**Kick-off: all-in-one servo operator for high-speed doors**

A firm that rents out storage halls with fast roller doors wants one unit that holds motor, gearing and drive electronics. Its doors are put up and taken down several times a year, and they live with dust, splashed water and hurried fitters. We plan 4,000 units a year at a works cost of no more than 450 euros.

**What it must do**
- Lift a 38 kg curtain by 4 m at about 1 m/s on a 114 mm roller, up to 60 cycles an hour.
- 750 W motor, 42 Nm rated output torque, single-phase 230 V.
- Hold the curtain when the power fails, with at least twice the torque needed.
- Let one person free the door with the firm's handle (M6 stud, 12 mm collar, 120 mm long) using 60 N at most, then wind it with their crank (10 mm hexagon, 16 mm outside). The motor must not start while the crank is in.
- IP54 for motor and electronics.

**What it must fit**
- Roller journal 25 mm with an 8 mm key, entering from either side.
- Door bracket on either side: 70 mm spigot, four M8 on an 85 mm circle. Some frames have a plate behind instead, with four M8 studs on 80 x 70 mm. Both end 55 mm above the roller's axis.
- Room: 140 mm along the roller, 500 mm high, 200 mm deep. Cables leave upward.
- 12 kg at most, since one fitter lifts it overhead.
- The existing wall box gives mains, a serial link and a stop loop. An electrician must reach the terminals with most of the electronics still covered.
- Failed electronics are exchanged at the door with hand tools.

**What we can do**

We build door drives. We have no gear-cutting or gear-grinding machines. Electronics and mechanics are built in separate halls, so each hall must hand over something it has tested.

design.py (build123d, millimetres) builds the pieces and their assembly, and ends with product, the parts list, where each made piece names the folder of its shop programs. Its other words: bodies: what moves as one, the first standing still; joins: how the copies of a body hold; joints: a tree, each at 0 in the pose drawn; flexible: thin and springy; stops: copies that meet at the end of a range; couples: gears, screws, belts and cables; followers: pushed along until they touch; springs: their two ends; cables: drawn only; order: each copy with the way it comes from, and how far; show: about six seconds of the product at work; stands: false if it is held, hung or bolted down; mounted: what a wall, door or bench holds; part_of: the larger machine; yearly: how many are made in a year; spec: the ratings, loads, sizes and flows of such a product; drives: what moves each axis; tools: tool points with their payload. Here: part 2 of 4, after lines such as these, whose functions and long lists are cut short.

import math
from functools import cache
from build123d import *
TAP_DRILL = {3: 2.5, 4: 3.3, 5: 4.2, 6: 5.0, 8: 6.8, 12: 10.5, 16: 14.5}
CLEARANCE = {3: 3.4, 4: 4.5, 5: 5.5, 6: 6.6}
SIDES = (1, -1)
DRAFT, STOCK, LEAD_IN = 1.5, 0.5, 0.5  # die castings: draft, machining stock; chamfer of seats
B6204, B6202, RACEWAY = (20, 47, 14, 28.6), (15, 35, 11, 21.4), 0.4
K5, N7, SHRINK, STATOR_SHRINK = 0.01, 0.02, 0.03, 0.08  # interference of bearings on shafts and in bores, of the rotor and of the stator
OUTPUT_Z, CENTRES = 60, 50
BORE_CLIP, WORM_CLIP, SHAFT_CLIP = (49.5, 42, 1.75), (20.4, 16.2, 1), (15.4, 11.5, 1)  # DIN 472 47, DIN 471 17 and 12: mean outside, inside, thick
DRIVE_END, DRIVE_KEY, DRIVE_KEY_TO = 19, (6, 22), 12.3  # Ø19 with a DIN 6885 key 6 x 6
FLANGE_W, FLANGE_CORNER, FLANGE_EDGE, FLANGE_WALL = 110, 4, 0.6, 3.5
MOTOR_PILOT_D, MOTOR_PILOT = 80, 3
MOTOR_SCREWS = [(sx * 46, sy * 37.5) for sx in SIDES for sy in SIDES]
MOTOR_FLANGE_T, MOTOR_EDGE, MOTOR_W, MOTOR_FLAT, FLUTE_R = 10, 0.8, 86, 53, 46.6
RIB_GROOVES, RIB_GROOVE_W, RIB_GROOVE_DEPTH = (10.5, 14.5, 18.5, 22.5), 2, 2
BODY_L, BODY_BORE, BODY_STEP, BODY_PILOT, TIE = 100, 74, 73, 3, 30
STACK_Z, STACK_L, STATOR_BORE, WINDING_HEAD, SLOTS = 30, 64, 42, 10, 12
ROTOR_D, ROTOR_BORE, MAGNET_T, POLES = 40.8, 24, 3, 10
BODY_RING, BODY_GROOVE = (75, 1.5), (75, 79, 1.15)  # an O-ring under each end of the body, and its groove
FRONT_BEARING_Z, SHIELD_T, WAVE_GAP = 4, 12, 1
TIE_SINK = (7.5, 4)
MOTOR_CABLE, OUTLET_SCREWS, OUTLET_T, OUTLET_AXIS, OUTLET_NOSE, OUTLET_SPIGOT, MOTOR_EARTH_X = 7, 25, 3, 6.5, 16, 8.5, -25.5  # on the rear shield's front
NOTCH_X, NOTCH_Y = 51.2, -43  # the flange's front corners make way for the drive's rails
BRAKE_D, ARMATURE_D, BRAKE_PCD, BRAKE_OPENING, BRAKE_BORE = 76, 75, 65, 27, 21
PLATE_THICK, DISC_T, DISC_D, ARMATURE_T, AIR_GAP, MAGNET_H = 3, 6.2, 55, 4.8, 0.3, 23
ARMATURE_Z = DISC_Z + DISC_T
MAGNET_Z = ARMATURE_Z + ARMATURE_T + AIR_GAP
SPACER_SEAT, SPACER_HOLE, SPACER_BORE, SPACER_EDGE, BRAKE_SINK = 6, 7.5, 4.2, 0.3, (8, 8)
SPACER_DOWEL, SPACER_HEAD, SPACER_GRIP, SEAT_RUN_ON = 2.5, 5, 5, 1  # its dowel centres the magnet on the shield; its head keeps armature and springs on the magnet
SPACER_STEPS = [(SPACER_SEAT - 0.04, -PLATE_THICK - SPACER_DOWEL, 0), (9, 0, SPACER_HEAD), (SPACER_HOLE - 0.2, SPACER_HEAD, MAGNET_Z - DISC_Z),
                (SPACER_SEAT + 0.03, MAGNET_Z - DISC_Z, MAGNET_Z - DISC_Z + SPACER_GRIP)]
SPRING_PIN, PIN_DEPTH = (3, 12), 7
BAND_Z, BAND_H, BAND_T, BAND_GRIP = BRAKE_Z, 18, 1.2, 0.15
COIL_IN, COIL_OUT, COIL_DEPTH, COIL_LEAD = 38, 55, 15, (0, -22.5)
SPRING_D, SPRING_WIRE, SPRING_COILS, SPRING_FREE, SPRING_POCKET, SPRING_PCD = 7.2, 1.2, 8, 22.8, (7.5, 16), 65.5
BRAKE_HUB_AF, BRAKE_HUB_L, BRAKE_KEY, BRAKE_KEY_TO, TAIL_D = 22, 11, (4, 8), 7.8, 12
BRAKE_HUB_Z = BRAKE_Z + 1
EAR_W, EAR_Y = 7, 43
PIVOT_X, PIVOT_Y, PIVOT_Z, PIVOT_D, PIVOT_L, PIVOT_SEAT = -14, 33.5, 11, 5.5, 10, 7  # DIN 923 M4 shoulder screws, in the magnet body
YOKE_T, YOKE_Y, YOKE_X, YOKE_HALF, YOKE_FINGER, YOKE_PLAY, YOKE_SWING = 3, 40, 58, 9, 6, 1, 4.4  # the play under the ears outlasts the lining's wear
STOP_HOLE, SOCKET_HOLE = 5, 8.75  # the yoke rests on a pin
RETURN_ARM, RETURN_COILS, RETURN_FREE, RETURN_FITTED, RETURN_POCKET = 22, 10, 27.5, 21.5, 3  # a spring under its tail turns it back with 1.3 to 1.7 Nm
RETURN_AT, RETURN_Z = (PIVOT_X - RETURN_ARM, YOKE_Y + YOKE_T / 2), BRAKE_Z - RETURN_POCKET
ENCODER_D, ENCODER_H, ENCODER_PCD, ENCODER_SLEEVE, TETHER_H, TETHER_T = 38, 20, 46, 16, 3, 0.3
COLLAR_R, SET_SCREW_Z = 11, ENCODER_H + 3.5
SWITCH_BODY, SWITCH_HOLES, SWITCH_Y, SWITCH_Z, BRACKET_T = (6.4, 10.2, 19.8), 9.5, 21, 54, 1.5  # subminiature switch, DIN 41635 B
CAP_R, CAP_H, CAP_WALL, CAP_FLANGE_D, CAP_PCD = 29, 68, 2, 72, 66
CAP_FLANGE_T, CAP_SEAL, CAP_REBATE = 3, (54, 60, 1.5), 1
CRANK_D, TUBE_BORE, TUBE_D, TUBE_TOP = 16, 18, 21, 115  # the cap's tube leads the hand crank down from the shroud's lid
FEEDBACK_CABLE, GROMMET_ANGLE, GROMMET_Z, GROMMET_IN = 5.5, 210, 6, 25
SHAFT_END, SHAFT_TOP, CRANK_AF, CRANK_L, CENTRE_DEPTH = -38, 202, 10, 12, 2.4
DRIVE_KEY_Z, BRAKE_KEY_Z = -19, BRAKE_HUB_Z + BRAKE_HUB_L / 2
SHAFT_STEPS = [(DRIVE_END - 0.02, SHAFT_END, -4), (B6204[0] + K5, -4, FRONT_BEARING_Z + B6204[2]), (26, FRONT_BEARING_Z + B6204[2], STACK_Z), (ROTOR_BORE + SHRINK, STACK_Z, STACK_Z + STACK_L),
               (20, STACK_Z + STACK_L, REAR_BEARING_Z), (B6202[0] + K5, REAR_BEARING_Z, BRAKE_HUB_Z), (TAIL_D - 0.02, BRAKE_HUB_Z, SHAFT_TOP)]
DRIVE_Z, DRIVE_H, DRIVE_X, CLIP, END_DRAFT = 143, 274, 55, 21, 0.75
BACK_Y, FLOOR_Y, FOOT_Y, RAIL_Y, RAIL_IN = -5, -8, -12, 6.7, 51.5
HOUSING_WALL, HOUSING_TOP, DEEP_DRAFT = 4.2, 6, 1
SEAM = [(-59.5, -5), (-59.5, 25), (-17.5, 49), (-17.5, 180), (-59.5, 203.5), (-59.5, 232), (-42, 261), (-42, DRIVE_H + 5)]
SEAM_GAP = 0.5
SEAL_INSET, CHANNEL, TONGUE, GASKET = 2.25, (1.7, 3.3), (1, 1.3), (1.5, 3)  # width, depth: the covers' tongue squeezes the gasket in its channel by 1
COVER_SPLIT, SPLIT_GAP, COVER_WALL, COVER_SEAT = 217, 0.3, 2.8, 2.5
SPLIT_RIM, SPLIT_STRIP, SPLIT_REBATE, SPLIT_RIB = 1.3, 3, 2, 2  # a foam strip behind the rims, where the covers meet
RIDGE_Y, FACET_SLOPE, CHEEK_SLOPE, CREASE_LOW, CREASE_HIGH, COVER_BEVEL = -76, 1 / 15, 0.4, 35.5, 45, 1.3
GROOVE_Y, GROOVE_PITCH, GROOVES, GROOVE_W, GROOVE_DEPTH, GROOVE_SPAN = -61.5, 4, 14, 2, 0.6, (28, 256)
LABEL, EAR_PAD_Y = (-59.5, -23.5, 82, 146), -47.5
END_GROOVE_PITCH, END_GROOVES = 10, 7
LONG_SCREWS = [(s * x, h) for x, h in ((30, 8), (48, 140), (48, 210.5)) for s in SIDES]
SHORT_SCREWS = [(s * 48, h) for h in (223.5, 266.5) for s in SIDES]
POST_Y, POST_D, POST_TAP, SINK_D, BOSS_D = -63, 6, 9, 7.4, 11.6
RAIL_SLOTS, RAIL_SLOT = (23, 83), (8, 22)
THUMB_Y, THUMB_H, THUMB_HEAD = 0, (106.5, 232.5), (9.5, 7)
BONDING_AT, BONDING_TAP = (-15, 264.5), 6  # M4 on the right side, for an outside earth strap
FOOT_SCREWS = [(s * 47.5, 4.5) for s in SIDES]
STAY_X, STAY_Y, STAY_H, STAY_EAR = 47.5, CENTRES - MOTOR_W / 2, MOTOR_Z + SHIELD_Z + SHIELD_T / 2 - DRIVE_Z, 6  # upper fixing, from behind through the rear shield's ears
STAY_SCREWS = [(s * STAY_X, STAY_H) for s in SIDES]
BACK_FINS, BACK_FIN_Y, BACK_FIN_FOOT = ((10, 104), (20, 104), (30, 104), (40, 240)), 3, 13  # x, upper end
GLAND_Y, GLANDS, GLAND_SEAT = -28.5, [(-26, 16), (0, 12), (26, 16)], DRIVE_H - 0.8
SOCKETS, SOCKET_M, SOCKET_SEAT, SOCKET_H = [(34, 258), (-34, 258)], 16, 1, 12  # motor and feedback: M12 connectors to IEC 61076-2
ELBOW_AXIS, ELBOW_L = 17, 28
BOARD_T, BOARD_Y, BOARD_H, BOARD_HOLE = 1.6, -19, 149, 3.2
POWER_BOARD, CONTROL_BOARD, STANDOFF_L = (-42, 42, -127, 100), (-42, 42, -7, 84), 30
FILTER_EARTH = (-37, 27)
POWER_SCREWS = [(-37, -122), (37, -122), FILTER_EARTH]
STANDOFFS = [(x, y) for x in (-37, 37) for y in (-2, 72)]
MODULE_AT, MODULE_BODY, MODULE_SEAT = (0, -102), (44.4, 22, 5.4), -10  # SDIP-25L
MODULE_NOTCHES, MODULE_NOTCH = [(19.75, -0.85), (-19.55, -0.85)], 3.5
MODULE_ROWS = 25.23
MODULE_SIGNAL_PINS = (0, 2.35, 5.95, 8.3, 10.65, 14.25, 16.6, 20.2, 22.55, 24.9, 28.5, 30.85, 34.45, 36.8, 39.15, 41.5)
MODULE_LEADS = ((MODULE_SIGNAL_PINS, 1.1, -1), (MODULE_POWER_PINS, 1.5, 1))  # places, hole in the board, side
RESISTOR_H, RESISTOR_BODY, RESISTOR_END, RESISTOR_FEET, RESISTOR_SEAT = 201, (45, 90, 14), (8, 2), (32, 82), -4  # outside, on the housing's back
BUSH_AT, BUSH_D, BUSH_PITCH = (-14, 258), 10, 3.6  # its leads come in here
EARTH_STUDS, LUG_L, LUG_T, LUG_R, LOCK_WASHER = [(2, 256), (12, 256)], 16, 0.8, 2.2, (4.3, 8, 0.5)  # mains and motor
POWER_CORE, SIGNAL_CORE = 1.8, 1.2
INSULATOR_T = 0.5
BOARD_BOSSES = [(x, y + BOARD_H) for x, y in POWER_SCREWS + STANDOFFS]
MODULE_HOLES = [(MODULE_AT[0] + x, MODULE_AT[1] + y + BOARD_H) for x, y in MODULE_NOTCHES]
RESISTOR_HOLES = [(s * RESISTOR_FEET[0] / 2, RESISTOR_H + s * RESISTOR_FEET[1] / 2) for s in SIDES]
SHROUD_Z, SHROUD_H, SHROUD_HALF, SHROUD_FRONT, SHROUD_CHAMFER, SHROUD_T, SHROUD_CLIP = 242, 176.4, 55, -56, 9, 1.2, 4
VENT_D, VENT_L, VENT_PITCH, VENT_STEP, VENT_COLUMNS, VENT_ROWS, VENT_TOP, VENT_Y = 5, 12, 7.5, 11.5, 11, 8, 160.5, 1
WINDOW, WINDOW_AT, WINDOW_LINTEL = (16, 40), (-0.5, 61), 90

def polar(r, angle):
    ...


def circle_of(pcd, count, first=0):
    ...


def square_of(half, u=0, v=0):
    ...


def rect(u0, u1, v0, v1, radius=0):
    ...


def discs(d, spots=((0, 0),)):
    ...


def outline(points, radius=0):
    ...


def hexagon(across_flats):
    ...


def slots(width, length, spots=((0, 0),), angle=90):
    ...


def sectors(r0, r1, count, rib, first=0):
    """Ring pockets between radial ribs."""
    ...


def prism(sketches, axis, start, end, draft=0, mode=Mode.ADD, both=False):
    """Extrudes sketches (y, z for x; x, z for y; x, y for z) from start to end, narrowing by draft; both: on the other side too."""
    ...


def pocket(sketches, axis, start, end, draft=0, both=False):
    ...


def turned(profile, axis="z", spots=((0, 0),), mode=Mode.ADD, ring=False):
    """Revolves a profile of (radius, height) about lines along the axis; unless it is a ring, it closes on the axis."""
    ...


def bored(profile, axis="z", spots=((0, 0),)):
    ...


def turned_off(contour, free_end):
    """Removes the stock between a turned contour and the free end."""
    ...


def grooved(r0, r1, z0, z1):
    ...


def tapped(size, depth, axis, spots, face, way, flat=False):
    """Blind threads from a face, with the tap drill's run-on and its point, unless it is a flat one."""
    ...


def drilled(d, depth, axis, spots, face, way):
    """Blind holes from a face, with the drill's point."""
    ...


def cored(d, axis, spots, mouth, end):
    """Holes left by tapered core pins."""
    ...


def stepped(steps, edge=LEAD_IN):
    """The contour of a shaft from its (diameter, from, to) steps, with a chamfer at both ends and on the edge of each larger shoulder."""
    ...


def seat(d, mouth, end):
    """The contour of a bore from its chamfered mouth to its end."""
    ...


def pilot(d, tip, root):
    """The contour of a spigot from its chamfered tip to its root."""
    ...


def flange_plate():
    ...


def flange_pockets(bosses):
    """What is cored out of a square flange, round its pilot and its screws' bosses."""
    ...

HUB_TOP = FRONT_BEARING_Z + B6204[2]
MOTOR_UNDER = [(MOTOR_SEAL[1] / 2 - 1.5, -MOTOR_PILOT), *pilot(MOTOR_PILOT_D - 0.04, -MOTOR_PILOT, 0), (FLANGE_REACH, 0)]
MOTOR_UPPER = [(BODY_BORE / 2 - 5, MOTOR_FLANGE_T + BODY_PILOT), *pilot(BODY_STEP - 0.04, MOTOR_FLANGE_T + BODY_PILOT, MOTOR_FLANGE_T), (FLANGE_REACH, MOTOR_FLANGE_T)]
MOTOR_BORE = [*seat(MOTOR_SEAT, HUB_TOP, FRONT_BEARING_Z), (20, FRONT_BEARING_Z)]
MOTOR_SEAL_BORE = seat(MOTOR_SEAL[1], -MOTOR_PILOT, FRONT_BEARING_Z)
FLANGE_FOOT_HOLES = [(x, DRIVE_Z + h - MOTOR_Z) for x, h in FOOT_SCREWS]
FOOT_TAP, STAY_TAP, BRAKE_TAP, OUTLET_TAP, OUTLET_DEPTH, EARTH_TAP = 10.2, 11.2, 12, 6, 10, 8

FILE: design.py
@cache
def motor_flange_casting():
    half = FLANGE_W / 2
    with BuildSketch() as plate:
        Polygon(*[(s * x, y) for s in SIDES for x, y in ((NOTCH_X, -half - STOCK), (NOTCH_X, NOTCH_Y), (half, NOTCH_Y), (half, half))[::s]], align=None)
        fillet(plate.vertices().group_by(Axis.Y)[-1], FLANGE_CORNER)
    with BuildPart() as flange:
        prism(plate.sketch, "z", -STOCK, MOTOR_FLANGE_T + STOCK, DEEP_DRAFT)
        turned([(40.3, -MOTOR_PILOT - STOCK), (40.5, 0)])
        turned([(37, MOTOR_FLANGE_T), (36.8, MOTOR_FLANGE_T + BODY_PILOT + STOCK), (33.7, MOTOR_FLANGE_T + BODY_PILOT + STOCK), (33.5, MOTOR_FLANGE_T)], ring=True)
        turned([(27.5, MOTOR_FLANGE_T), (27.2, HUB_TOP)])
        turned([(21.8, -MOTOR_PILOT - STOCK), (36.3, -MOTOR_PILOT - STOCK), (36.2, -STOCK), (22, -STOCK)], mode=Mode.SUBTRACT, ring=True)
        pocket(sectors(27, 36, 6, 3), "z", -STOCK, MOTOR_FLANGE_T - FLANGE_WALL, 3)
        pocket(flange_pockets([discs(9, square_of(TIE)), *[rect(s * (NOTCH_X - 8), s * half, -half, -37) for s in SIDES]]), "z", -STOCK, MOTOR_FLANGE_T - FLANGE_WALL, 2)
        cored(6.2, "z", MOTOR_SCREWS, -STOCK, MOTOR_FLANGE_T + STOCK)
        cored(3.1, "z", square_of(TIE), -STOCK, MOTOR_FLANGE_T + STOCK)
        bored([(23.2, HUB_TOP), (22.8, FRONT_BEARING_Z + STOCK), (20.5, FRONT_BEARING_Z + STOCK), (20.4, FRONT_BEARING_Z - 1), (14.7, FRONT_BEARING_Z - 1), (14.5, -MOTOR_PILOT - STOCK)])
    return flange.part


@cache
def make_motor_flange():
    with BuildPart() as plate:
        prism(flange_plate(), "z", 0, MOTOR_FLANGE_T)
        chamfer(plate.edges().filter_by(Plane.XY), MOTOR_EDGE)
        prism(discs(MOTOR_PILOT_D + 2), "z", -MOTOR_PILOT - 1, HUB_TOP + 1)
    with BuildPart() as flange:
        add(motor_flange_casting())
        turned_off(MOTOR_UNDER, -MOTOR_PILOT - 2)
        turned_off(MOTOR_UPPER, HUB_TOP)
        bored(MOTOR_BORE[:-1])
        bored(MOTOR_SEAL_BORE)
        grooved(BODY_GROOVE[0] / 2, BODY_GROOVE[1] / 2, MOTOR_FLANGE_T - BODY_GROOVE[2], MOTOR_FLANGE_T)
        pocket(rect(-NOTCH_X - 1, NOTCH_X + 1, -FLANGE_W / 2 - 1, -FLANGE_W / 2), "z", 0, MOTOR_FLANGE_T)
        add(plate.part, mode=Mode.INTERSECT)
        pocket(discs(CLEARANCE[6], MOTOR_SCREWS), "z", 0, MOTOR_FLANGE_T)
        pocket(discs(4, square_of(TIE)), "z", 0, MOTOR_FLANGE_T)
        tapped(4, FOOT_TAP, "y", FLANGE_FOOT_HOLES, -FLANGE_W / 2, 1)
    return flange.part


def motor_outline():
    """The motor's square with its cut corners."""
    return outline([point for x, y in square_of(1) for point in ((x * MOTOR_W / 2, y * MOTOR_FLAT / 2), (x * MOTOR_FLAT / 2, y * MOTOR_W / 2))[::x * y]], 1)


@cache
def body_section(bore):
    """The extruded section: fluted corners, eight grooves a side, four holes for the tie screws."""
    flute = 14
    with BuildSketch() as section:
        add(motor_outline())
        add(discs(2 * flute, circle_of(2 * (FLUTE_R + flute), 4, 45)), mode=Mode.SUBTRACT)
        for side in range(0, 360, 90):
            add(slots(RIB_GROOVE_W, 2 * RIB_GROOVE_DEPTH, [(s * u, MOTOR_W / 2) for u in RIB_GROOVES for s in SIDES]), rotation=side, mode=Mode.SUBTRACT)
        add(discs(CLEARANCE[4], square_of(TIE)), mode=Mode.SUBTRACT)
        Circle(bore / 2, mode=Mode.SUBTRACT)
    return section.sketch


@cache
def make_motor_body():
    with BuildPart() as body:
        prism(body_section(BODY_STEP), "z", 0, BODY_L)
        bored(seat(BODY_STEP, 0, 1))
        bored(seat(BODY_BORE, BODY_L, STACK_Z - MOTOR_FLANGE_T))  # the stator stops on this step
    return body.part


BRAKE_HOLES, PLATE_PINS = circle_of(BRAKE_PCD, 3, 60), circle_of(BRAKE_PCD, 3)[:2]
SHIELD_ROOF, SHIELD_REACH = B6202[2] + WAVE_GAP - BODY_PILOT, 69
SHIELD_UNDER = [(B6202[1] / 2 - 1, -BODY_PILOT), *pilot(BODY_BORE - 0.04, -BODY_PILOT, 0), (SHIELD_REACH, 0)]
SHIELD_BORE = [*seat(B6202[1], -BODY_PILOT, SHIELD_ROOF), (B6202[0] / 2 + 1, SHIELD_ROOF), (B6202[0] / 2 + 1, SHIELD_T + 0.4)]  # H7: the ring floats under its wave washer
SHIELD_STAYS = [(x, SHIELD_T / 2) for x, _ in STAY_SCREWS]
SHIELD_OUTLET, SHIELD_EARTH, OUTLET_HOLES = [(0, SHIELD_T / 2)], [(MOTOR_EARTH_X, SHIELD_T / 2)], [(s * OUTLET_SCREWS / 2, SHIELD_T / 2) for s in SIDES]
STAY_SEAT = STAY_Y + STAY_EAR - SHIELD_T / 3 * math.tan(math.radians(DEEP_DRAFT))
LUG_CORE, EARTH_CORE = (6, 11, [(RETURN_AT[0], RETURN_AT[1] - 2.5)]), (3.6, [(MOTOR_EARTH_X - 5.3, -39)])  # under the return spring's lug, and beside the earth screw


@cache
def shield_casting():
    with BuildPart() as shield:
        with BuildSketch() as plate:
            add(motor_outline())
            add(rect(-STAY_X - 4.5, STAY_X + 4.5, -MOTOR_W / 2 - STOCK - 0.2, STAY_EAR - MOTOR_W / 2, 0.5))
            fillet(plate.vertices().filter_by(lambda v: abs(v.Y - STAY_EAR + MOTOR_W / 2) < 0.01 and abs(v.X) < MOTOR_W / 2), 1)
            add(slots(12, 30, [(RETURN_AT[0], RETURN_AT[1] - 9)]))
        prism(plate.sketch, "z", -STOCK, SHIELD_T + STOCK, DEEP_DRAFT)
        turned([(37.3, -BODY_PILOT - STOCK), (37.5, 0)])
        with BuildSketch() as hollow:
            add([sectors(21, 33.8, 6, 3), discs(MOTOR_CABLE + 1, [(0, -31.5)])])  # with a bay where the leads turn out
            for x, y in BRAKE_HOLES + PLATE_PINS:
                add(slots(7.5, 16, [(BRAKE_PCD / 2 + 4.25, 0)], 0), rotation=math.degrees(math.atan2(y, x)), mode=Mode.SUBTRACT)
        with BuildSketch() as rim:
            offset(motor_outline(), -2.4)
            Circle(BODY_BORE / 2, mode=Mode.SUBTRACT)
            for diagonal in (45, -45):
                Rectangle(2 * MOTOR_W, 12, rotation=diagonal, mode=Mode.SUBTRACT)
            for spots, d in ((SHIELD_OUTLET, MOTOR_CABLE), (OUTLET_HOLES, 3), (SHIELD_EARTH, 5)):
                add([rect(x - d / 2 - 1.3, x + d / 2 + 1.3, -MOTOR_W, 0) for x, _ in spots], mode=Mode.SUBTRACT)
        pocket([rim.sketch, discs(*EARTH_CORE)], "z", SHIELD_T + STOCK, FLANGE_WALL, 2)
        pocket(slots(*LUG_CORE), "z", -STOCK, SHIELD_T - RETURN_POCKET - FLANGE_WALL, 2)
        pocket(hollow.sketch, "z", -BODY_PILOT - STOCK, SHIELD_T - FLANGE_WALL, 2)
        bored([(17.2, -BODY_PILOT - STOCK), (16.8, SHIELD_ROOF - STOCK), (8.1, SHIELD_ROOF - STOCK), (7.9, SHIELD_T + STOCK)])
        cored(4.1, "z", square_of(TIE), -STOCK, SHIELD_T + STOCK)
    return shield.part


@cache
def make_rear_shield():
    front = -MOTOR_W / 2
    with BuildPart() as shield:
        add(shield_casting())
        turned_off(SHIELD_UNDER, -BODY_PILOT - 2)
        bored(SHIELD_BORE)
        grooved(BODY_GROOVE[0] / 2, BODY_GROOVE[1] / 2, 0, BODY_GROOVE[2])
        # brake side
        pocket(discs(2 * MOTOR_W), "z", SHIELD_T, SHIELD_T + 1)
        pocket(discs(CLEARANCE[4], square_of(TIE)), "z", 0, SHIELD_T)
        pocket(discs(TIE_SINK[0], square_of(TIE)), "z", SHIELD_T, SHIELD_T - TIE_SINK[1])
        pocket(discs(SPRING_POCKET[0], [RETURN_AT]), "z", SHIELD_T, SHIELD_T - RETURN_POCKET)
        pocket(discs(SPACER_SEAT, BRAKE_HOLES), "z", SHIELD_T, SHIELD_T - SPACER_DOWEL - SEAT_RUN_ON)
        tapped(4, BRAKE_TAP, "z", BRAKE_HOLES, SHIELD_T, -1)
        drilled(SPRING_PIN[0], PIN_DEPTH, "z", PLATE_PINS, SHIELD_T, -1)
        # front
        pocket(rect(-MOTOR_W, MOTOR_W, -MOTOR_W, front), "z", 0, SHIELD_T)
        pocket(discs(CLEARANCE[4], SHIELD_STAYS), "y", front, front + STAY_EAR)
        drilled(MOTOR_CABLE, OUTLET_DEPTH, "y", SHIELD_OUTLET, front, 1)
        tapped(3, OUTLET_TAP, "y", OUTLET_HOLES, front, 1)
        tapped(4, EARTH_TAP, "y", SHIELD_EARTH, front, 1)
    return shield.part


KEYSEATS = [(*DRIVE_KEY, DRIVE_KEY_Z, 6), (*BRAKE_KEY, BRAKE_KEY_Z, 3.5)]  # width, length, middle, floor from the axis
SHAFT_GROOVE = BRAKE_HUB_Z + BRAKE_HUB_L


@cache
def make_motor_shaft():
    with BuildPart() as shaft:
        turned(stepped(SHAFT_STEPS))
        for end, way in ((SHAFT_END, 1), (SHAFT_TOP, -1)):
            bored([(CENTRE_DEPTH * math.tan(math.radians(30)), end), (0, end + way * CENTRE_DEPTH)])
        grooved(SHAFT_CLIP[1] / 2, TAIL_D, SHAFT_GROOVE, SHAFT_GROOVE + SHAFT_CLIP[2] + 0.1)
        for width, length, middle, floor in KEYSEATS:
            pocket(slots(width, length, [(0, middle)]), "x", floor, DRIVE_END)
        with BuildSketch() as flats:  # hexagon for the hand crank
            Circle(TAIL_D)
            add(hexagon(CRANK_AF), mode=Mode.SUBTRACT)
        pocket(flats.sketch, "z", SHAFT_TOP - CRANK_L, SHAFT_TOP)
    return shaft.part


@cache
def make_stator():
    with BuildPart() as stator:
        with BuildSketch() as sheet:
            Circle((BODY_BORE + STATOR_SHRINK) / 2)
            Circle(STATOR_BORE / 2, mode=Mode.SUBTRACT)
            add(sectors(STATOR_BORE / 2 + 1.5, BODY_BORE / 2 - 4.5, SLOTS, 5.5), mode=Mode.SUBTRACT)
            with PolarLocations(STATOR_BORE / 2 + 1, SLOTS, 180 / SLOTS):
                Rectangle(4, 2, mode=Mode.SUBTRACT)
        prism(sheet.sketch, "z", 0, STACK_L)
    return stator.part


@cache
def make_winding():
    """Twelve tooth coils and their connecting ring."""
    with BuildPart() as coil:
        prism(slots(11.4, STACK_L + 2 * WINDING_HEAD - 4, [(0, STACK_L / 2)]), "x", STATOR_BORE / 2 + 2, BODY_BORE / 2 - 5.5)
        pocket(rect(-2.75, 2.75, 0, STACK_L), "x", 0, BODY_BORE)
    with BuildPart() as winding:
        with PolarLocations(0, SLOTS):
            add(coil.part)
        turned([(26, STACK_L + 4), (33, STACK_L + 4), (33, STACK_L + WINDING_HEAD), (26, STACK_L + WINDING_HEAD)], ring=True)
    return winding.part


@cache
def make_rotor():
    with BuildPart() as rotor:
        with BuildSketch() as sheet:
            Circle(ROTOR_D / 2)
            add(sectors(ROTOR_D / 2 - MAGNET_T, ROTOR_D, POLES, 9.5), mode=Mode.SUBTRACT)
            Circle(ROTOR_BORE / 2, mode=Mode.SUBTRACT)
        prism(sheet.sketch, "z", 0, STACK_L)
    return rotor.part


# ================================================================ brake and encoder
SPRING_PLACES = [polar(SPRING_PCD / 2, angle) for angle in (30, 150, 210, 330)]
CAP_HOLES = circle_of(CAP_PCD, 3)
ENCODER_HOLES, BRACKET_HOLES = circle_of(ENCODER_PCD, 2), [polar(ENCODER_PCD / 2, angle) for angle in (28, 52)]
SWITCH_SCREWS = [(SWITCH_Y, SWITCH_Z + s * SWITCH_HOLES / 2) for s in SIDES]
CAP_TAP, ENCODER_TAP, PIVOT_TAP, SWITCH_PILOT = 7, 5.5, 6.1, 1.7


@cache
def make_friction_plate():
    with BuildPart() as plate:
        prism(discs(BRAKE_D), "z", 0, PLATE_THICK)
        pocket([discs(BRAKE_OPENING), discs(SPACER_SEAT + 0.3, BRAKE_HOLES), discs(SPRING_PIN[0] + 0.3, PLATE_PINS)], "z", 0, PLATE_THICK)
    return plate.part


def armature_outline():
    with BuildSketch() as shape:
        Circle(ARMATURE_D / 2)
        Rectangle(EAR_W, 2 * EAR_Y)
        Circle(BRAKE_OPENING / 2, mode=Mode.SUBTRACT)
    return shape.sketch


@cache
def make_armature():
    with BuildPart() as armature:
        prism(armature_outline(), "z", 0, ARMATURE_T)
        pocket(discs(SPACER_HOLE, BRAKE_HOLES), "z", 0, ARMATURE_T)
    return armature.part

@cache
def make_magnet_body():
    with BuildPart() as body:
        turned(stepped([(BRAKE_D, 0, MAGNET_H)]))
        pocket(discs(BRAKE_BORE), "z", 0, MAGNET_H)
        grooved(COIL_IN / 2, COIL_OUT / 2, 0, COIL_DEPTH)
        pocket(discs(4, [COIL_LEAD]), "z", 0, MAGNET_H)
        pocket(discs(SPRING_POCKET[0], SPRING_PLACES), "z", 0, SPRING_POCKET[1])
        pocket(discs(CLEARANCE[4], BRAKE_HOLES), "z", 0, MAGNET_H)
        pocket(discs(SPACER_SEAT, BRAKE_HOLES), "z", 0, SPACER_GRIP + SEAT_RUN_ON)
        pocket(discs(BRAKE_SINK[0], BRAKE_HOLES), "z", MAGNET_H - BRAKE_SINK[1], MAGNET_H)
        tapped(3, CAP_TAP, "z", CAP_HOLES, MAGNET_H, -1)
        tapped(3, ENCODER_TAP, "z", ENCODER_HOLES + BRACKET_HOLES, MAGNET_H, -1)
        pocket(discs(PIVOT_SEAT, [(PIVOT_X, PIVOT_Z)]), "y", PIVOT_Y, BRAKE_D / 2, both=True)
        for s in SIDES:
            tapped(4, PIVOT_TAP, "y", [(PIVOT_X, PIVOT_Z)], s * PIVOT_Y, -s)
        drilled(SPRING_PIN[0], PIN_DEPTH, "y", [(0, PIVOT_Z)], BRAKE_D / 2, -1)
    return body.part


@cache
def make_brake_spacer():
    with BuildPart() as spacer:
        turned(stepped(SPACER_STEPS, SPACER_EDGE))
        pocket(discs(SPACER_BORE), "z", SPACER_STEPS[0][1], SPACER_STEPS[-1][2])
    return spacer.part


@cache
def coil_spring(length):
    with BuildPart() as spring:
        prism(discs(SPRING_D), "z", 0, length)
        pocket(discs(SPRING_D - 2 * SPRING_WIRE), "z", 0, length)
    return spring.part


def make_brake_spring():
    return coil_spring(SPRING_POCKET[1] + AIR_GAP)


def make_return_spring():
    return coil_spring(RETURN_FITTED)


def band_slot():
    return rect(-EAR_W / 2, EAR_W / 2, ARMATURE_Z - BAND_Z, MAGNET_Z - BAND_Z)


@cache
def make_dust_band():
    """It grips friction plate and magnet body, and closes round the armature's ears."""
    r = BRAKE_D / 2 - BAND_GRIP
    with BuildPart() as band:
        turned([(r + 0.4, 0), (r + BAND_T + 0.2, 0), (r + BAND_T, BAND_H), (r + 0.4, BAND_H), (r, BAND_H - 0.6), (r, 0.6)], ring=True)
        pocket(band_slot(), "y", -BRAKE_D, BRAKE_D)
    return band.part


@cache
def make_brake_hub():
    with BuildPart() as hub:
        prism(hexagon(BRAKE_HUB_AF), "z", 0, BRAKE_HUB_L)
        bored(seat(TAIL_D, 0, 1)[:2] + seat(TAIL_D, BRAKE_HUB_L, 1)[1::-1])
        pocket(rect(0, BRAKE_KEY_TO, -BRAKE_KEY[0] / 2, BRAKE_KEY[0] / 2), "z", 0, BRAKE_HUB_L)
    return hub.part


@cache
def make_friction_disc():
    with BuildPart() as disc:
        turned([(DISC_D / 2, 0), (DISC_D / 2, DISC_T)])
        for z in (0, DISC_T - 0.5):
            pocket(discs(35), "z", z, z + 0.5)
        pocket(hexagon(BRAKE_HUB_AF + 0.1), "z", 0, DISC_T)
    return disc.part


@cache
def make_brake_coil():
    with BuildPart() as coil:
        turned([(COIL_IN / 2 + 0.1, 1), (COIL_OUT / 2 - 0.1, 1), (COIL_OUT / 2 - 0.1, COIL_DEPTH), (COIL_IN / 2 + 0.1, COIL_DEPTH)], ring=True)
    return coil.part


STOP_HOLE_AT = (-PIVOT_X, (SPRING_PIN[0] - STOP_HOLE) / 2)


def yoke_arm(rear):
    """An arm of the release yoke about its pivot, up to the bend: its fork takes one ear of the armature, and the rear one has a tail with a peg for the return spring."""
    top = YOKE_PLAY - PIVOT_Z
    low = -PIVOT_Z - AIR_GAP - ARMATURE_T - YOKE_PLAY
    fork = -PIVOT_X + EAR_W / 2 + 1.5
    sole = RETURN_Z + RETURN_FITTED - MAGNET_Z - PIVOT_Z
    peg = [(x - RETURN_ARM, sole + z) for x, z in ((-4.5, 7), (-4.5, 0), (-1.6, 0), (-1.5, -4), (1.5, -4), (1.6, 0), (4.5, 0))]
    return [(YOKE_X - YOKE_T, YOKE_HALF), (-7, YOKE_HALF), *peg * rear, (-7, top), (fork, top), (fork, low), (-PIVOT_X - EAR_W / 2, low),
            (-PIVOT_X - EAR_W / 2, low - YOKE_FINGER), (fork + 6, low - YOKE_FINGER), (fork + 18, -YOKE_HALF), (YOKE_X - YOKE_T, -YOKE_HALF)]


@cache
def make_release_yoke():
    with BuildPart() as yoke:
        with BuildSketch() as bridge:
            add(rect(0, YOKE_X + YOKE_T, -YOKE_Y - YOKE_T, YOKE_Y + YOKE_T, 2 * YOKE_T))
            add(rect(-10, YOKE_X, -YOKE_Y, YOKE_Y, YOKE_T), mode=Mode.SUBTRACT)
            add(rect(-10, YOKE_X - YOKE_T, -2 * YOKE_Y, 2 * YOKE_Y), mode=Mode.SUBTRACT)
        prism(bridge.sketch, "z", -YOKE_HALF, YOKE_HALF)
        for s in SIDES:
            prism(outline(yoke_arm(s > 0)), "y", s * YOKE_Y, s * (YOKE_Y + YOKE_T))
        pocket([discs(PIVOT_D + 0.2), discs(STOP_HOLE, [STOP_HOLE_AT])], "y", -2 * YOKE_Y, 2 * YOKE_Y)
        pocket(discs(SOCKET_HOLE), "x", YOKE_X, YOKE_X + YOKE_T)
    return yoke.part


@cache
def make_encoder():
    with BuildPart() as encoder:
        turned(stepped([(ENCODER_D, 0, ENCODER_H)]))
        pocket(discs(ENCODER_SLEEVE + 0.1), "z", 0, ENCODER_H)
    return encoder.part


@cache
def make_encoder_tether():
    """A ring of leaf spring with two feet and, across them, two posts for the case: stiff in turning only."""
    level, r = TETHER_H / 2, ENCODER_D / 2
    with BuildPart() as tether:
        turned([(r - 4, level), (r - 0.5, level), (r - 0.5, level + TETHER_T), (r - 4, level + TETHER_T)], ring=True)
        foot = ((r - 2, level), (r, level), (r, 0), (r + 7.5, 0), (r + 7.5, TETHER_T), (r + TETHER_T, TETHER_T), (r + TETHER_T, level + TETHER_T), (r - 2, level + TETHER_T))
        prism([outline([(s * x, z) for x, z in foot]) for s in SIDES], "y", -3.5, 3.5)
        prism(discs(3, circle_of(ENCODER_D - 4.5, 2, 90)), "z", level, TETHER_H)
        pocket(discs(CLEARANCE[3], ENCODER_HOLES), "z", 0, TETHER_T)
    return tether.part


@cache
def make_encoder_sleeve():
    with BuildPart() as sleeve:
        turned([(ENCODER_SLEEVE / 2, 1), (ENCODER_SLEEVE / 2, ENCODER_H + 0.5), (COLLAR_R, ENCODER_H + 0.5), (COLLAR_R, ENCODER_H + 6.5)])
        pocket(discs(TAIL_D - 0.02), "z", 0, ENCODER_H + 7)
        pocket(discs(3, [(0, SET_SCREW_Z)]), "x", 0, COLLAR_R)
    return sleeve.part


@cache
def make_crank_switch():
    """The crank's socket pushes the roller aside, and so opens the stop loop, before it meets the shaft's hexagon."""
    width, depth, length = SWITCH_BODY
    back, low = SWITCH_Y + 2.9, SWITCH_Z - length / 2
    roller, hinge = (CRANK_D / 2, low + 2.5), (back - depth, low + length - 2)
    with BuildPart() as switch:
        prism(rect(back - depth, back, low, low + length, 0.5), "x", -width / 2, width / 2)
        pocket(discs(2.35, SWITCH_SCREWS), "x", -width, width)
        prism(outline([hinge, (hinge[0] + 0.4, hinge[1]), (roller[0] + 2.3, roller[1]), (roller[0] + 1.9, roller[1])]), "x", -1.8, 1.8)
        prism(discs(4.8, [roller]), "x", -1.6, 1.6)
    return switch.part


BRACKET_X, BRACKET_Y = SWITCH_BODY[0] / 2 + 2 * BRACKET_T, (19.7, 25)  # where its foot begins; its leg's edges


def bracket_leg():
    (y0, y1), knee, top = BRACKET_Y, TETHER_H + ENCODER_H + 4, SWITCH_Z + SWITCH_HOLES / 2 + 3.5
    return [(y0, 2 * BRACKET_T), (y1, 2 * BRACKET_T), (y1, top), (y0 - 2.5, top), (y0 - 2.5, knee + 5), (y0, knee)]


def bracket_foot():
    with BuildSketch() as foot:
        add(outline([(BRACKET_X, BRACKET_Y[0]), (BRACKET_X, BRACKET_Y[1]), *[polar(26.6, angle) for angle in (68, 52, 40, 28, 18)], *[polar(19.5, angle) for angle in (18, 40, 62)]]))
        add(discs(BOARD_HOLE, BRACKET_HOLES), mode=Mode.SUBTRACT)
    return foot.sketch


@cache
def make_switch_bracket():
    with BuildPart() as bracket:
        with BuildSketch() as fold:
            with Locations((BRACKET_X, 2 * BRACKET_T)):
                Circle(2 * BRACKET_T)
                Circle(BRACKET_T, mode=Mode.SUBTRACT)
                Rectangle(3 * BRACKET_T, 3 * BRACKET_T, align=Align.MAX, mode=Mode.INTERSECT)
        prism(fold.sketch, "y", *BRACKET_Y)
        prism(bracket_foot(), "z", 0, BRACKET_T)
        prism(outline(bracket_leg()), "x", BRACKET_X - 2 * BRACKET_T, BRACKET_X - BRACKET_T)
        pocket(discs(SWITCH_PILOT, SWITCH_SCREWS), "x", 0, BRACKET_X)
    return bracket.part


def cap_notch(grow=0, floor=0):
    """The notch in the cap's rim that slips over the cable's grommet."""
    r = 4.5 + grow
    with BuildSketch() as shape:
        with BuildLine():
            Polyline((-r, GROMMET_Z + 0.5), (-r - 0.5, floor), (r + 0.5, floor), (r, GROMMET_Z + 0.5))
            ThreePointArc((r, GROMMET_Z + 0.5), (0, GROMMET_Z + r), (-r, GROMMET_Z + 0.5))
        make_face()
    return shape.sketch


def radial(sketch, start, end):
    """A prism along the cap's cable."""
    with BuildPart(mode=Mode.PRIVATE) as bar:
        prism(sketch, "x", start, end)
    return bar.part.rotate(Axis.Z, GROMMET_ANGLE)


@cache
def cap_shell():
    r, roof = CAP_R - CAP_H * math.tan(math.radians(DEEP_DRAFT)), CAP_H - CAP_WALL
    with BuildPart() as cap:
        turned([(CAP_FLANGE_D / 2, 0), (CAP_FLANGE_D / 2 - 0.1, CAP_FLANGE_T), (CAP_R, CAP_FLANGE_T), (r, CAP_H)])
        fillet(cap.edges().sort_by(Axis.Z)[-1], 3)
        turned([(TUBE_D / 2 + 0.5, CAP_H), (TUBE_D / 2, TUBE_TOP)])
        bored([(CAP_R - CAP_WALL, 0), (r - CAP_WALL, roof - 1), (r - CAP_WALL - 1, roof), (CRANK_D / 2 + 0.5, roof), (TUBE_BORE / 2, TUBE_TOP - LEAD_IN), (TUBE_BORE / 2 + LEAD_IN, TUBE_TOP)])
        pocket(discs(CAP_SEAL[1] + 0.4), "z", 0, CAP_REBATE, 3)
    return cap.part


@cache
def make_encoder_cap():
    with BuildPart() as cap:
        add(cap_shell())
        pocket(discs(CLEARANCE[3], CAP_HOLES), "z", 0, CAP_FLANGE_T)
        add(radial(cap_notch(), GROMMET_IN, CAP_FLANGE_D), mode=Mode.SUBTRACT)
    return cap.part


@cache
def make_cap_grommet():
    """Moulded on the feedback cable, with a lip each side of the cap's wall; it lies on the cap's seal."""
    with BuildPart() as grommet:
        add(radial(cap_notch(1.5, CAP_REBATE), GROMMET_IN, CAP_R + 1.5))
        add(cap_shell(), mode=Mode.SUBTRACT)
        add(radial(cap_notch(0.2, CAP_REBATE), GROMMET_IN, CAP_FLANGE_D / 2))
        add(radial(discs(FEEDBACK_CABLE, [(0, GROMMET_Z)]), 0, CAP_FLANGE_D), mode=Mode.SUBTRACT)
    return grommet.part


@cache
def make_cable_outlet():
    """Moulded on the motor cable; its spigot seals and lines the rear shield's hole."""
    with BuildPart() as nose:
        turned([(MOTOR_CABLE / 2 + 1.2, 0), (MOTOR_CABLE / 2 + 1, OUTLET_NOSE)], "x", [(0, OUTLET_AXIS)])
    with BuildPart() as outlet:
        prism(slots(11, OUTLET_SCREWS + 8, angle=0), "z", 0, OUTLET_T)
        turned([(MOTOR_CABLE / 2 - 0.2, -OUTLET_SPIGOT), (MOTOR_CABLE / 2 + 0.1, 0.6 - OUTLET_SPIGOT), (MOTOR_CABLE / 2 + 0.1, 0), (5.2, 0), (5.2, 10.5), (4.2, 11.5)])
        add(nose.part, rotation=(0, 0, 45))
        pocket(discs(BOARD_HOLE, circle_of(OUTLET_SCREWS, 2)), "z", 0, OUTLET_T)
        pocket(discs(MOTOR_CABLE - 1.2), "z", -OUTLET_SPIGOT, 0)
    return outlet.part


# ================================================================ drive
def facets(inset=0.0, side_draft=0.0, front=True):
    """The planes round the drive, as (outward normal, distance), moved in by inset."""
    lean, tilt = math.tan(math.radians(END_DRAFT)), math.tan(math.radians(side_draft))
    rise = (CHEEK_SLOPE - FACET_SLOPE) * (CREASE_HIGH - CREASE_LOW) / DRIVE_H
    plane = lambda normal, point: (Vector(normal).normalized(), Vector(normal).normalized().dot(Vector(point)) - inset)
    bevel = lambda a, b, depth: ((a[0] + b[0]).normalized(), (a[1] + b[1]) / (a[0] + b[0]).length - depth)
    top, bottom = plane((0, -lean, 1), (0, BACK_Y, DRIVE_H)), plane((0, -lean, -1), (0, BACK_Y, 0))
    planes = [top, bottom]
    for s in SIDES:
        side, clip = plane((s, -tilt, 0), (s * DRIVE_X, SEAM[2][0], 0)), plane((s, -lean * math.sqrt(2), -1), (s * DRIVE_X, BACK_Y, CLIP - 0.5))
        facet = plane((s * FACET_SLOPE, -1, 0), (0, RIDGE_Y, 0))
        cheek = plane((s * CHEEK_SLOPE, -1, -rise), (s * CREASE_LOW, RIDGE_Y + CREASE_LOW * FACET_SLOPE, 0))
        planes += [side, clip] + [facet, cheek] * front
        if front and not inset:
            planes += [bevel(cheek, side, COVER_BEVEL * 0.7), bevel(cheek, clip, COVER_BEVEL), bevel(facet, bottom, COVER_BEVEL), bevel(facet, top, 0.4), bevel(cheek, top, 0.4)]
    return planes


@cache
def drive_body(inset=0.0, side_draft=0.0, front=True):
    """The skin that housing and covers are cut from."""
    with BuildPart() as skin:
        prism(rect(-DRIVE_X - 5, DRIVE_X + 5, -5, DRIVE_H + 5), "y", BACK_Y, RIDGE_Y - 5)
        for normal, distance in facets(inset, side_draft, front):
            split(bisect_by=Plane(normal * distance, z_dir=normal), keep=Keep.BOTTOM)
    return skin.part


def behind_seam(grow=0.0, beyond=0):
    """Seen from the side: all that lies behind the seam between housing and covers."""
    with BuildSketch() as shape:
        low, high = SEAM[0][1] - beyond, SEAM[-1][1] + beyond
        Polygon((SEAM[0][0], low), *SEAM[1:-1], (SEAM[-1][0], high), (20, high), (20, low), align=None)
        if grow:
            offset(amount=grow, kind=Kind.INTERSECTION)
    return shape.sketch


def along_seam(profile):
    """A ring that follows the housing's rim. Its profile is (inset from the skin, depth behind the seam)."""
    lean = math.tan(math.radians(END_DRAFT))
    ways = [(Vector(b) - Vector(a)).normalized() for a, b in zip(SEAM, SEAM[1:])]
    normals = [Vector(way.Y, -way.X) for way in ways]
    mitres = [(a + b) / (1 + a.dot(b)) for a, b in zip(normals, normals[1:])]

    def path(inset, depth):
        (low_y, _), (top_y, _), x = SEAM[0], SEAM[-1], DRIVE_X - inset
        low, top = inset + lean * (BACK_Y - low_y), DRIVE_H - inset - lean * (BACK_Y - top_y)
        clip = DRIVE_X - CLIP + 0.5 - low * math.sqrt(2)
        knees = [Vector(corner) + mitre * depth for corner, mitre in zip(SEAM[1:], mitres)]
        right = [(clip + low, low_y + depth, low), (x, low_y + depth, x - clip), *[(x, knee.X, knee.Y) for knee in knees], (x, top_y + depth, top)]
        return right + [(-u, y, h) for u, y, h in right[::-1]]

    paths = [path(*point) for point in profile]
    return Solid(Shell([Face(Wire.make_polygon([a[k - 1], a[k], b[k], b[k - 1]])) for a, b in zip(paths, paths[1:] + paths[:1]) for k in range(len(a))]))


def seal_section(width, start, end, draft=2):
    narrow = width / 2 - (end - start) * math.tan(math.radians(draft))
    return [(SEAL_INSET - width / 2, start), (SEAL_INSET + width / 2, start), (SEAL_INSET + narrow, end), (SEAL_INSET - narrow, end)]


def side_grooves(housing):
    with BuildSketch() as shape:
        for k in range(GROOVES):
            y = GROOVE_Y + k * GROOVE_PITCH
            if not housing or y > EAR_PAD_Y:
                add(rect(y - GROOVE_W / 2, y + GROOVE_W / 2, *GROOVE_SPAN))
            else:
                add(rect(y - GROOVE_W / 2, y + GROOVE_W / 2, GROOVE_SPAN[0], LABEL[2]))
        if not housing:
            add(rect(GROOVE_Y, SEAM[4][0], SEAM[4][1] - 1, SEAM[5][1] + 1))  # the first groove runs out to the seam
            add(rect(*LABEL, 3), mode=Mode.SUBTRACT)
    return shape.sketch


def cut_side_grooves(housing=False):
    pocket(side_grooves(housing), "x", DRIVE_X, DRIVE_X - GROOVE_DEPTH, both=True)


def rail_slots():
    return slots(*RAIL_SLOT, [(THUMB_Y + 0.3, h) for h in RAIL_SLOTS])


def housing_hollow():
    """The housing's opening, less the pillars under the covers' screws."""
    x, low, clip, top, pillar = DRIVE_X - HOUSING_WALL, HOUSING_WALL + 0.7, CLIP + 2.3, DRIVE_H - HOUSING_TOP, POST_D / 2 + 0.5
    with BuildSketch() as shape:
        Polygon(*[(s * u, v) for s in SIDES for u, v in ((x + low - clip, low), (x, clip), (x, top))[::s]], align=None)
        for s in SIDES:
            add([rect(s * (u - pillar), s * (u + 16), v - pillar, v + pillar, pillar - 0.5) for u, v in LONG_SCREWS + SHORT_SCREWS if u > 0 and clip < v < top - 2 * pillar], mode=Mode.SUBTRACT)
            for (u, v, d, _), inward in zip(CORNER_CORES, SIDES):
                add(rect(s * (u - d / 2 - 2.2), s * (u + 20), v - inward * 15, v + inward * (d / 2 + 2.2), d / 2 + 1.5), mode=Mode.SUBTRACT)
    return shape.sketch


RECESS_X = DRIVE_X - SHROUD_T
MODULE_PAD = (MODULE_AT[0] - 24, MODULE_AT[0] + 24, MODULE_AT[1] + BOARD_H - 10, MODULE_AT[1] + BOARD_H + 10)
RESISTOR_PAD = (-RESISTOR_BODY[0] / 2, RESISTOR_BODY[0] / 2, RESISTOR_H - RESISTOR_BODY[1] / 2, RESISTOR_H + RESISTOR_BODY[1] / 2)
BOSS_TAP, RESISTOR_TAP, THUMB_TAP = 7.5, 6.8, 8
BARE_BOSSES = EARTH_STUDS + [(FILTER_EARTH[0], FILTER_EARTH[1] + BOARD_H)]  # faced, and masked against the powder
CORNER_CORES = [(30.5, 7.5, 9.4, -51.3), (47.3, 267, 8, -36.5)]  # x, height, diameter, end: they hollow the corner pillars from the back
EARTH_BOSS_D, STAY_BOSS_D, SOCKET_BOSS_D = 11, 8.8, 21


def stay_bosses():
    """Each has a web to the rail and to the thumb screw's rib."""
    return [*(rect(s * (STAY_X - 1), s * (RAIL_IN + 2), THUMB_H[0] + 2, STAY_H + 3, 1) for s in SIDES), discs(STAY_BOSS_D, STAY_SCREWS)]


@cache
def housing_casting():
    low, front = SHROUD_Z - DRIVE_Z - 0.4, CENTRES + SHROUD_FRONT - 0.4
    with BuildPart() as housing:
        add(drive_body(front=False))
        prism(behind_seam(), "x", -DRIVE_X - 1, DRIVE_X + 1, mode=Mode.INTERSECT)
        # square feet behind the clipped corners, and the two rails
        prism([rect(s * (DRIVE_X - CLIP - 2), s * (DRIVE_X + 2), 0, CLIP + 2) for s in SIDES], "y", BACK_Y, FOOT_Y, END_DRAFT)
        prism([rect(s * RAIL_IN, s * (DRIVE_X + 2), 0, DRIVE_H) for s in SIDES], "y", BACK_Y, RAIL_Y, DRAFT)
        prism([rect(s * BACK_FINS[-1][0], s * (DRIVE_X + 2), h - 4, h + 3.5) for s in SIDES for h in THUMB_H], "y", BACK_Y, BACK_FIN_Y + 0.5, DRAFT)
        pocket(rect(-30, 30, -1, DRIVE_H + 1), "x", DRIVE_X, DRIVE_X + 3, both=True)
        pocket(housing_hollow(), "y", SEAM[0][0], FLOOR_Y, DEEP_DRAFT)
        add(along_seam(seal_section(CHANNEL[0], -0.1, CHANNEL[1])), mode=Mode.SUBTRACT)
        # inside: posts, bosses and pads
        lean = math.tan(math.radians(DEEP_DRAFT)) * (FLOOR_Y - POST_Y)
        turned([(POST_D / 2, POST_Y), (POST_D / 2 + lean, FLOOR_Y)], "y", LONG_SCREWS + SHORT_SCREWS)
        for spot in BOARD_BOSSES:
            prism(discs(7.2, [spot]), "y", FLOOR_Y, BOARD_Y - STOCK * (spot in BARE_BOSSES), DRAFT)
        prism([discs(EARTH_BOSS_D, [spot]) for spot in EARTH_STUDS], "y", FLOOR_Y, BOARD_Y - STOCK, DRAFT)
        prism(rect(*MODULE_PAD, 2), "y", FLOOR_Y, MODULE_SEAT - STOCK, 3)
        prism(discs(7.2, RESISTOR_HOLES), "y", FLOOR_Y, RESISTOR_SEAT - RESISTOR_TAP - 2.7, DRAFT)
        # back: fins, bosses and the resistor's pad
        prism([rect(s * x - 1.3, s * x + 1.3, BACK_FIN_FOOT, top) for x, top in BACK_FINS for s in SIDES], "y", BACK_Y, BACK_FIN_Y, DRAFT)
        prism(discs(7.5, MODULE_HOLES), "y", BACK_Y, BACK_FIN_Y - 2, DRAFT)
        prism(rect(*RESISTOR_PAD, 2), "y", BACK_Y, RESISTOR_SEAT + STOCK, 3)
        prism(discs(SOCKET_BOSS_D, SOCKETS), "y", BACK_Y, SOCKET_SEAT + STOCK, DRAFT)
        cored(TAP_DRILL[SOCKET_M] - 0.6, "y", SOCKETS, SOCKET_SEAT + STOCK, FLOOR_Y)
        prism(stay_bosses(), "y", BACK_Y, STAY_Y + STOCK, DRAFT)
        cored(TAP_DRILL[4] - 0.2, "y", STAY_SCREWS, STAY_Y + STOCK, BACK_Y + 1)
        for x, h, d, end in CORNER_CORES:
            pocket(discs(d, [(s * x, h) for s in SIDES]), "y", BACK_Y, end, DEEP_DRAFT)
        # sides: grooves, rail slots, and the recess that takes the shroud
        cut_side_grooves(housing=True)
        pocket(rail_slots(), "x", DRIVE_X, RAIL_IN - 0.5, 3, both=True)
        pocket(outline([(front, DRIVE_H + 1), (front, low + SHROUD_CLIP + 0.2), (front + SHROUD_CLIP + 0.2, low), (10, low), (10, DRIVE_H + 1)]), "x", DRIVE_X, RECESS_X, both=True)
    return housing.part


@cache
def make_drive_housing():
    with BuildPart() as housing:
        add(housing_casting())
        # from the front
        pocket(rect(*MODULE_PAD), "y", MODULE_SEAT, MODULE_SEAT - 1)
        pocket([discs(EARTH_BOSS_D + 1, [spot]) for spot in BARE_BOSSES], "y", BOARD_Y, BOARD_Y - 1)
        tapped(3, POST_TAP, "y", LONG_SCREWS + SHORT_SCREWS, POST_Y, 1)
        tapped(3, BOSS_TAP, "y", BOARD_BOSSES, BOARD_Y, 1)
        tapped(4, EARTH_TAP, "y", EARTH_STUDS, BOARD_Y, 1)
        tapped(3, BOSS_TAP, "y", MODULE_HOLES, MODULE_SEAT, 1)
        # from the back
        for pads, y in ((rect(*RESISTOR_PAD), RESISTOR_SEAT), (discs(SOCKET_BOSS_D, SOCKETS), SOCKET_SEAT), (stay_bosses(), STAY_Y)):
            pocket(pads, "y", y, y + 1)
        tapped(3, RESISTOR_TAP, "y", RESISTOR_HOLES, RESISTOR_SEAT, -1)
        tapped(4, STAY_TAP, "y", STAY_SCREWS, STAY_Y, -1)
        pocket([discs(SOCKET_M, SOCKETS), discs(BUSH_D, [BUSH_AT])], "y", SOCKET_SEAT, FLOOR_Y)
        pocket(discs(CLEARANCE[4], FOOT_SCREWS), "y", FOOT_Y, BACK_Y)
        # from the top and the sides
        for x, size in GLANDS:
            bored([(size * 0.75, DRIVE_H + 1), (size * 0.75, GLAND_SEAT), (size / 2, GLAND_SEAT), (size / 2, DRIVE_H - HOUSING_TOP - 2)], "z", [(x, GLAND_Y)])
        for s in SIDES:
            tapped(4, THUMB_TAP, "x", [(THUMB_Y, h) for h in THUMB_H], s * RECESS_X, -s)
        tapped(4, BONDING_TAP, "x", [BONDING_AT], DRIVE_X, -1)
    return housing.part


def cover_span(upper, gap=SPLIT_GAP):
    """Seen from the side: the height that one cover takes, with draft on the edge where the two meet."""
    way, end = (1, DRIVE_H + 10) if upper else (-1, -10)
    edge = lambda y: COVER_SPLIT + way * (gap / 2 + (SEAM[0][0] - y) * math.tan(math.radians(END_DRAFT)))
    return outline([(SEAM[0][0], edge(SEAM[0][0])), (RIDGE_Y - 10, edge(RIDGE_Y - 10)), (RIDGE_Y - 10, end), (10, end), (10, COVER_SPLIT + way * (gap / 2 + 1))])


def split_band(height):
    return rect(-DRIVE_X - 5, DRIVE_X + 5, COVER_SPLIT - height / 2, COVER_SPLIT + height / 2)


@cache
def front_cover(upper):
    screws = SHORT_SCREWS if upper else LONG_SCREWS
    with BuildPart() as rib:
        prism(split_band(SPLIT_REBATE + 2 * SPLIT_RIB), "y", RIDGE_Y, SEAM[0][0] + 2, END_DRAFT)
        add(drive_body(SPLIT_RIM + SPLIT_STRIP + 0.3, END_DRAFT), mode=Mode.SUBTRACT)
    with BuildPart() as rebate:
        prism(split_band(SPLIT_REBATE + 0.2), "y", SEAM[0][0] + 2, RIDGE_Y, END_DRAFT)
        add(drive_body(SPLIT_RIM, END_DRAFT), mode=Mode.INTERSECT)
    with BuildPart() as room:
        add(drive_body(COVER_WALL, END_DRAFT))
        add(rib.part, mode=Mode.SUBTRACT)
        turned([(BOSS_D / 2, POST_Y), (BOSS_D / 2 + 0.25, RIDGE_Y)], "y", screws, Mode.SUBTRACT)
    with BuildPart() as cover:
        add(drive_body())
        add(room.part, mode=Mode.SUBTRACT)
        pocket(behind_seam(SEAM_GAP), "x", -DRIVE_X - 1, DRIVE_X + 1)
        add(along_seam(seal_section(TONGUE[0], -SEAM_GAP - 0.1, TONGUE[1], DEEP_DRAFT)))
        add(rebate.part, mode=Mode.SUBTRACT)
        prism(cover_span(upper), "x", -DRIVE_X - 1, DRIVE_X + 1, mode=Mode.INTERSECT)
        for spot in screws:
            sink = SINK_D / 2 - 0.5 * (spot[1] < CLIP)
            bored([(sink + 0.2, RIDGE_Y), (sink, POST_Y - COVER_SEAT), (CLEARANCE[3] / 2, POST_Y - COVER_SEAT), (CLEARANCE[3] / 2, POST_Y)], "y", [spot])
        cut_side_grooves()
    return cover.part


@cache
def make_long_cover():
    with BuildPart() as cover:
        add(front_cover(False))
        for k in range(END_GROOVES):
            x = (k - (END_GROOVES - 1) / 2) * END_GROOVE_PITCH
            pocket(rect(x - 1.2, x + 1.2, -2, 2), "y", RIDGE_Y, SEAM[0][0], DEEP_DRAFT)
    return cover.part


def make_short_cover():
    return front_cover(True)


@cache
def make_split_seal():
    """Stuck round the long cover's edge, with its ends pressed into the channel; the short cover squeezes it by a third."""
    with BuildPart() as strip:
        add(drive_body(SPLIT_RIM + 0.1, END_DRAFT))
        add(drive_body(SPLIT_RIM + 0.1 + SPLIT_STRIP, END_DRAFT), mode=Mode.SUBTRACT)
        pocket(behind_seam(), "x", -DRIVE_X, DRIVE_X)
        prism([rect(s * (DRIVE_X - SEAL_INSET - GASKET[0] / 2), s * (DRIVE_X - SEAL_INSET + GASKET[0] / 2), 0, DRIVE_H) for s in SIDES], "y", SEAM[0][0] - SEAM_GAP, SEAM[0][0] + 0.8)
        prism(split_band(SPLIT_STRIP), "y", RIDGE_Y, BACK_Y, mode=Mode.INTERSECT)
    return strip.part


@cache
def make_cover_gasket():
    """One ring of sponge cord, which sticks in the housing's channel."""
    with BuildPart() as seal:
        add(along_seam(seal_section(GASKET[0], CHANNEL[1] - GASKET[1], CHANNEL[1], 0)))
    return seal.part


@cache
def make_power_board():
    with BuildPart() as board:
        prism(rect(*POWER_BOARD, 2), "z", 0, BOARD_T)
        pocket(discs(BOARD_HOLE, POWER_SCREWS + STANDOFFS), "z", 0, BOARD_T)
        pocket(discs(6.5, [(x, h - BOARD_H) for x, h in MODULE_HOLES]), "z", 0, BOARD_T)
        for pins, hole, s in MODULE_LEADS:
            pocket(discs(hole, [(MODULE_AT[0] + x - MODULE_SIGNAL_PINS[-1] / 2, MODULE_AT[1] + s * MODULE_ROWS / 2) for x in pins]), "z", 0, BOARD_T)
    return board.part


@cache
def make_control_board():
    with BuildPart() as board:
        prism(rect(*CONTROL_BOARD, 2), "z", 0, BOARD_T)
        pocket(discs(BOARD_HOLE, STANDOFFS), "z", 0, BOARD_T)
    return board.part

@cache
def insulator_outline():
    with BuildSketch() as sheet:
        add(rect(*POWER_BOARD, 2))
        for x, y in POWER_SCREWS + STANDOFFS:
            add(slots(8, 20, [(x + math.copysign(6, x), y)], 0), mode=Mode.SUBTRACT)
        add(discs(8, [(x, h - BOARD_H) for x, h in RESISTOR_HOLES]), mode=Mode.SUBTRACT)
        add(rect(MODULE_PAD[0] - 0.5, MODULE_PAD[1] + 0.5, MODULE_PAD[2] - BOARD_H - 0.5, MODULE_PAD[3] - BOARD_H + 0.5, 2), mode=Mode.SUBTRACT)
    return sheet.sketch


@cache
def make_insulating_sheet():
    with BuildPart() as sheet:
        prism(insulator_outline(), "z", 0, INSULATOR_T)
    return sheet.part


@cache
def make_power_module():
    """600 V 14 A three-phase module in SDIP-25L, on its heat-sink face; the leads seat on the board by their shoulders."""
    (length, width, height), rise = MODULE_BODY, MODULE_SEAT - BOARD_Y
    with BuildPart() as module:
        prism(rect(-length / 2, length / 2, -width / 2, width / 2, 1), "z", 0, height)
        pocket(slots(MODULE_NOTCH, MODULE_NOTCH + 6, [(x + math.copysign(3, x), y) for x, y in MODULE_NOTCHES], 0), "z", 0, height)
        for pins, hole, s in MODULE_LEADS:
            with BuildPart(mode=Mode.PRIVATE) as lead:
                row, wide = MODULE_ROWS / 2, hole + 0.5
                prism(outline([(s * y, z) for y, z in ((width / 2 - 1, 3), (row + 0.25, 3), (row + 0.25, rise), (row - 0.25, rise), (row - 0.25, 3.5), (width / 2 - 1, 3.5))]), "x", -wide / 2, wide / 2)
                prism(rect(0.15 - hole / 2, hole / 2 - 0.15, s * row - 0.25, s * row + 0.25), "z", rise, rise + BOARD_T + 1)
            with Locations(*[(x - MODULE_SIGNAL_PINS[-1] / 2, 0) for x in pins]):
                add(lead.part)
    return module.part


@cache
def make_braking_resistor():
    (width, length, height), (end, foot) = RESISTOR_BODY, RESISTOR_END
    with BuildPart() as resistor:
        prism(rect(-width / 2, width / 2, -length / 2, length / 2, 2), "z", 0, foot)
        prism(rect(-width / 2, width / 2, 0, height, 1), "y", end - length / 2, length / 2 - end)
        pocket([rect(x - 1.5, x + 1.5, height - 2, height) for x in range(-18, 19, 6)], "y", -length / 2, length / 2)
        pocket(discs(CLEARANCE[3], [(x, RESISTOR_H - h) for x, h in RESISTOR_HOLES]), "z", 0, foot)
    return resistor.part


@cache
def make_lead_bush():
    r, wall = BUSH_D / 2, BACK_Y - FLOOR_Y
    with BuildPart() as bush:
        turned([(r - 0.5, -wall - 1.5), (r + 0.9, -wall), (r + 0.45, -wall), (r + 0.45, 0), (r + 2, 0), (r + 1.5, 1.5)])
        for s, core in zip(SIDES, (SIGNAL_CORE, POWER_CORE)):
            pocket(discs(core, [(s * BUSH_PITCH / 2, up * BUSH_PITCH / 2) for up in SIDES]), "z", -2 * wall, wall)
    return bush.part


@cache
def panel_socket():
    """Its contacts are left out"""
    wall = SOCKET_SEAT - FLOOR_Y
    with BuildPart() as socket:
        turned([(SOCKET_M / 2 - 0.8, -wall), (SOCKET_M / 2, 0.8 - wall), (SOCKET_M / 2, 0), (7, 0), (7, SOCKET_H)])
        prism(hexagon(18), "z", 0, 4)
        bored(seat(12, SOCKET_H, SOCKET_H - 9))
    return socket.part


@cache
def elbow_plug():
    with BuildPart() as plug:
        turned([(5.5, -7), (6, -6.5), (6, 0), (7.5, 0), (7.5, 9), (6.5, 9), (6.5, ELBOW_AXIS + 5), (5, ELBOW_AXIS + 6.5)])
        turned([(5.8, 0), (5, ELBOW_L)], "y", [(0, ELBOW_AXIS)])
    return plug.part


# ================================================================ shroud
def vents(window=False, rows=VENT_ROWS):
    """Middles of the slots and of the holes in one field of vents."""
    found = [], []
    for column in range(VENT_COLUMNS):
        for row in range(rows):
            u, v = (column - VENT_COLUMNS // 2) * VENT_PITCH, VENT_TOP - (row + 1 - column % 2) * VENT_STEP
            if not (window and abs(u) < 1.5 * VENT_PITCH and v < WINDOW_LINTEL + VENT_D):
                found[row % 2].append((u, v))
    return found
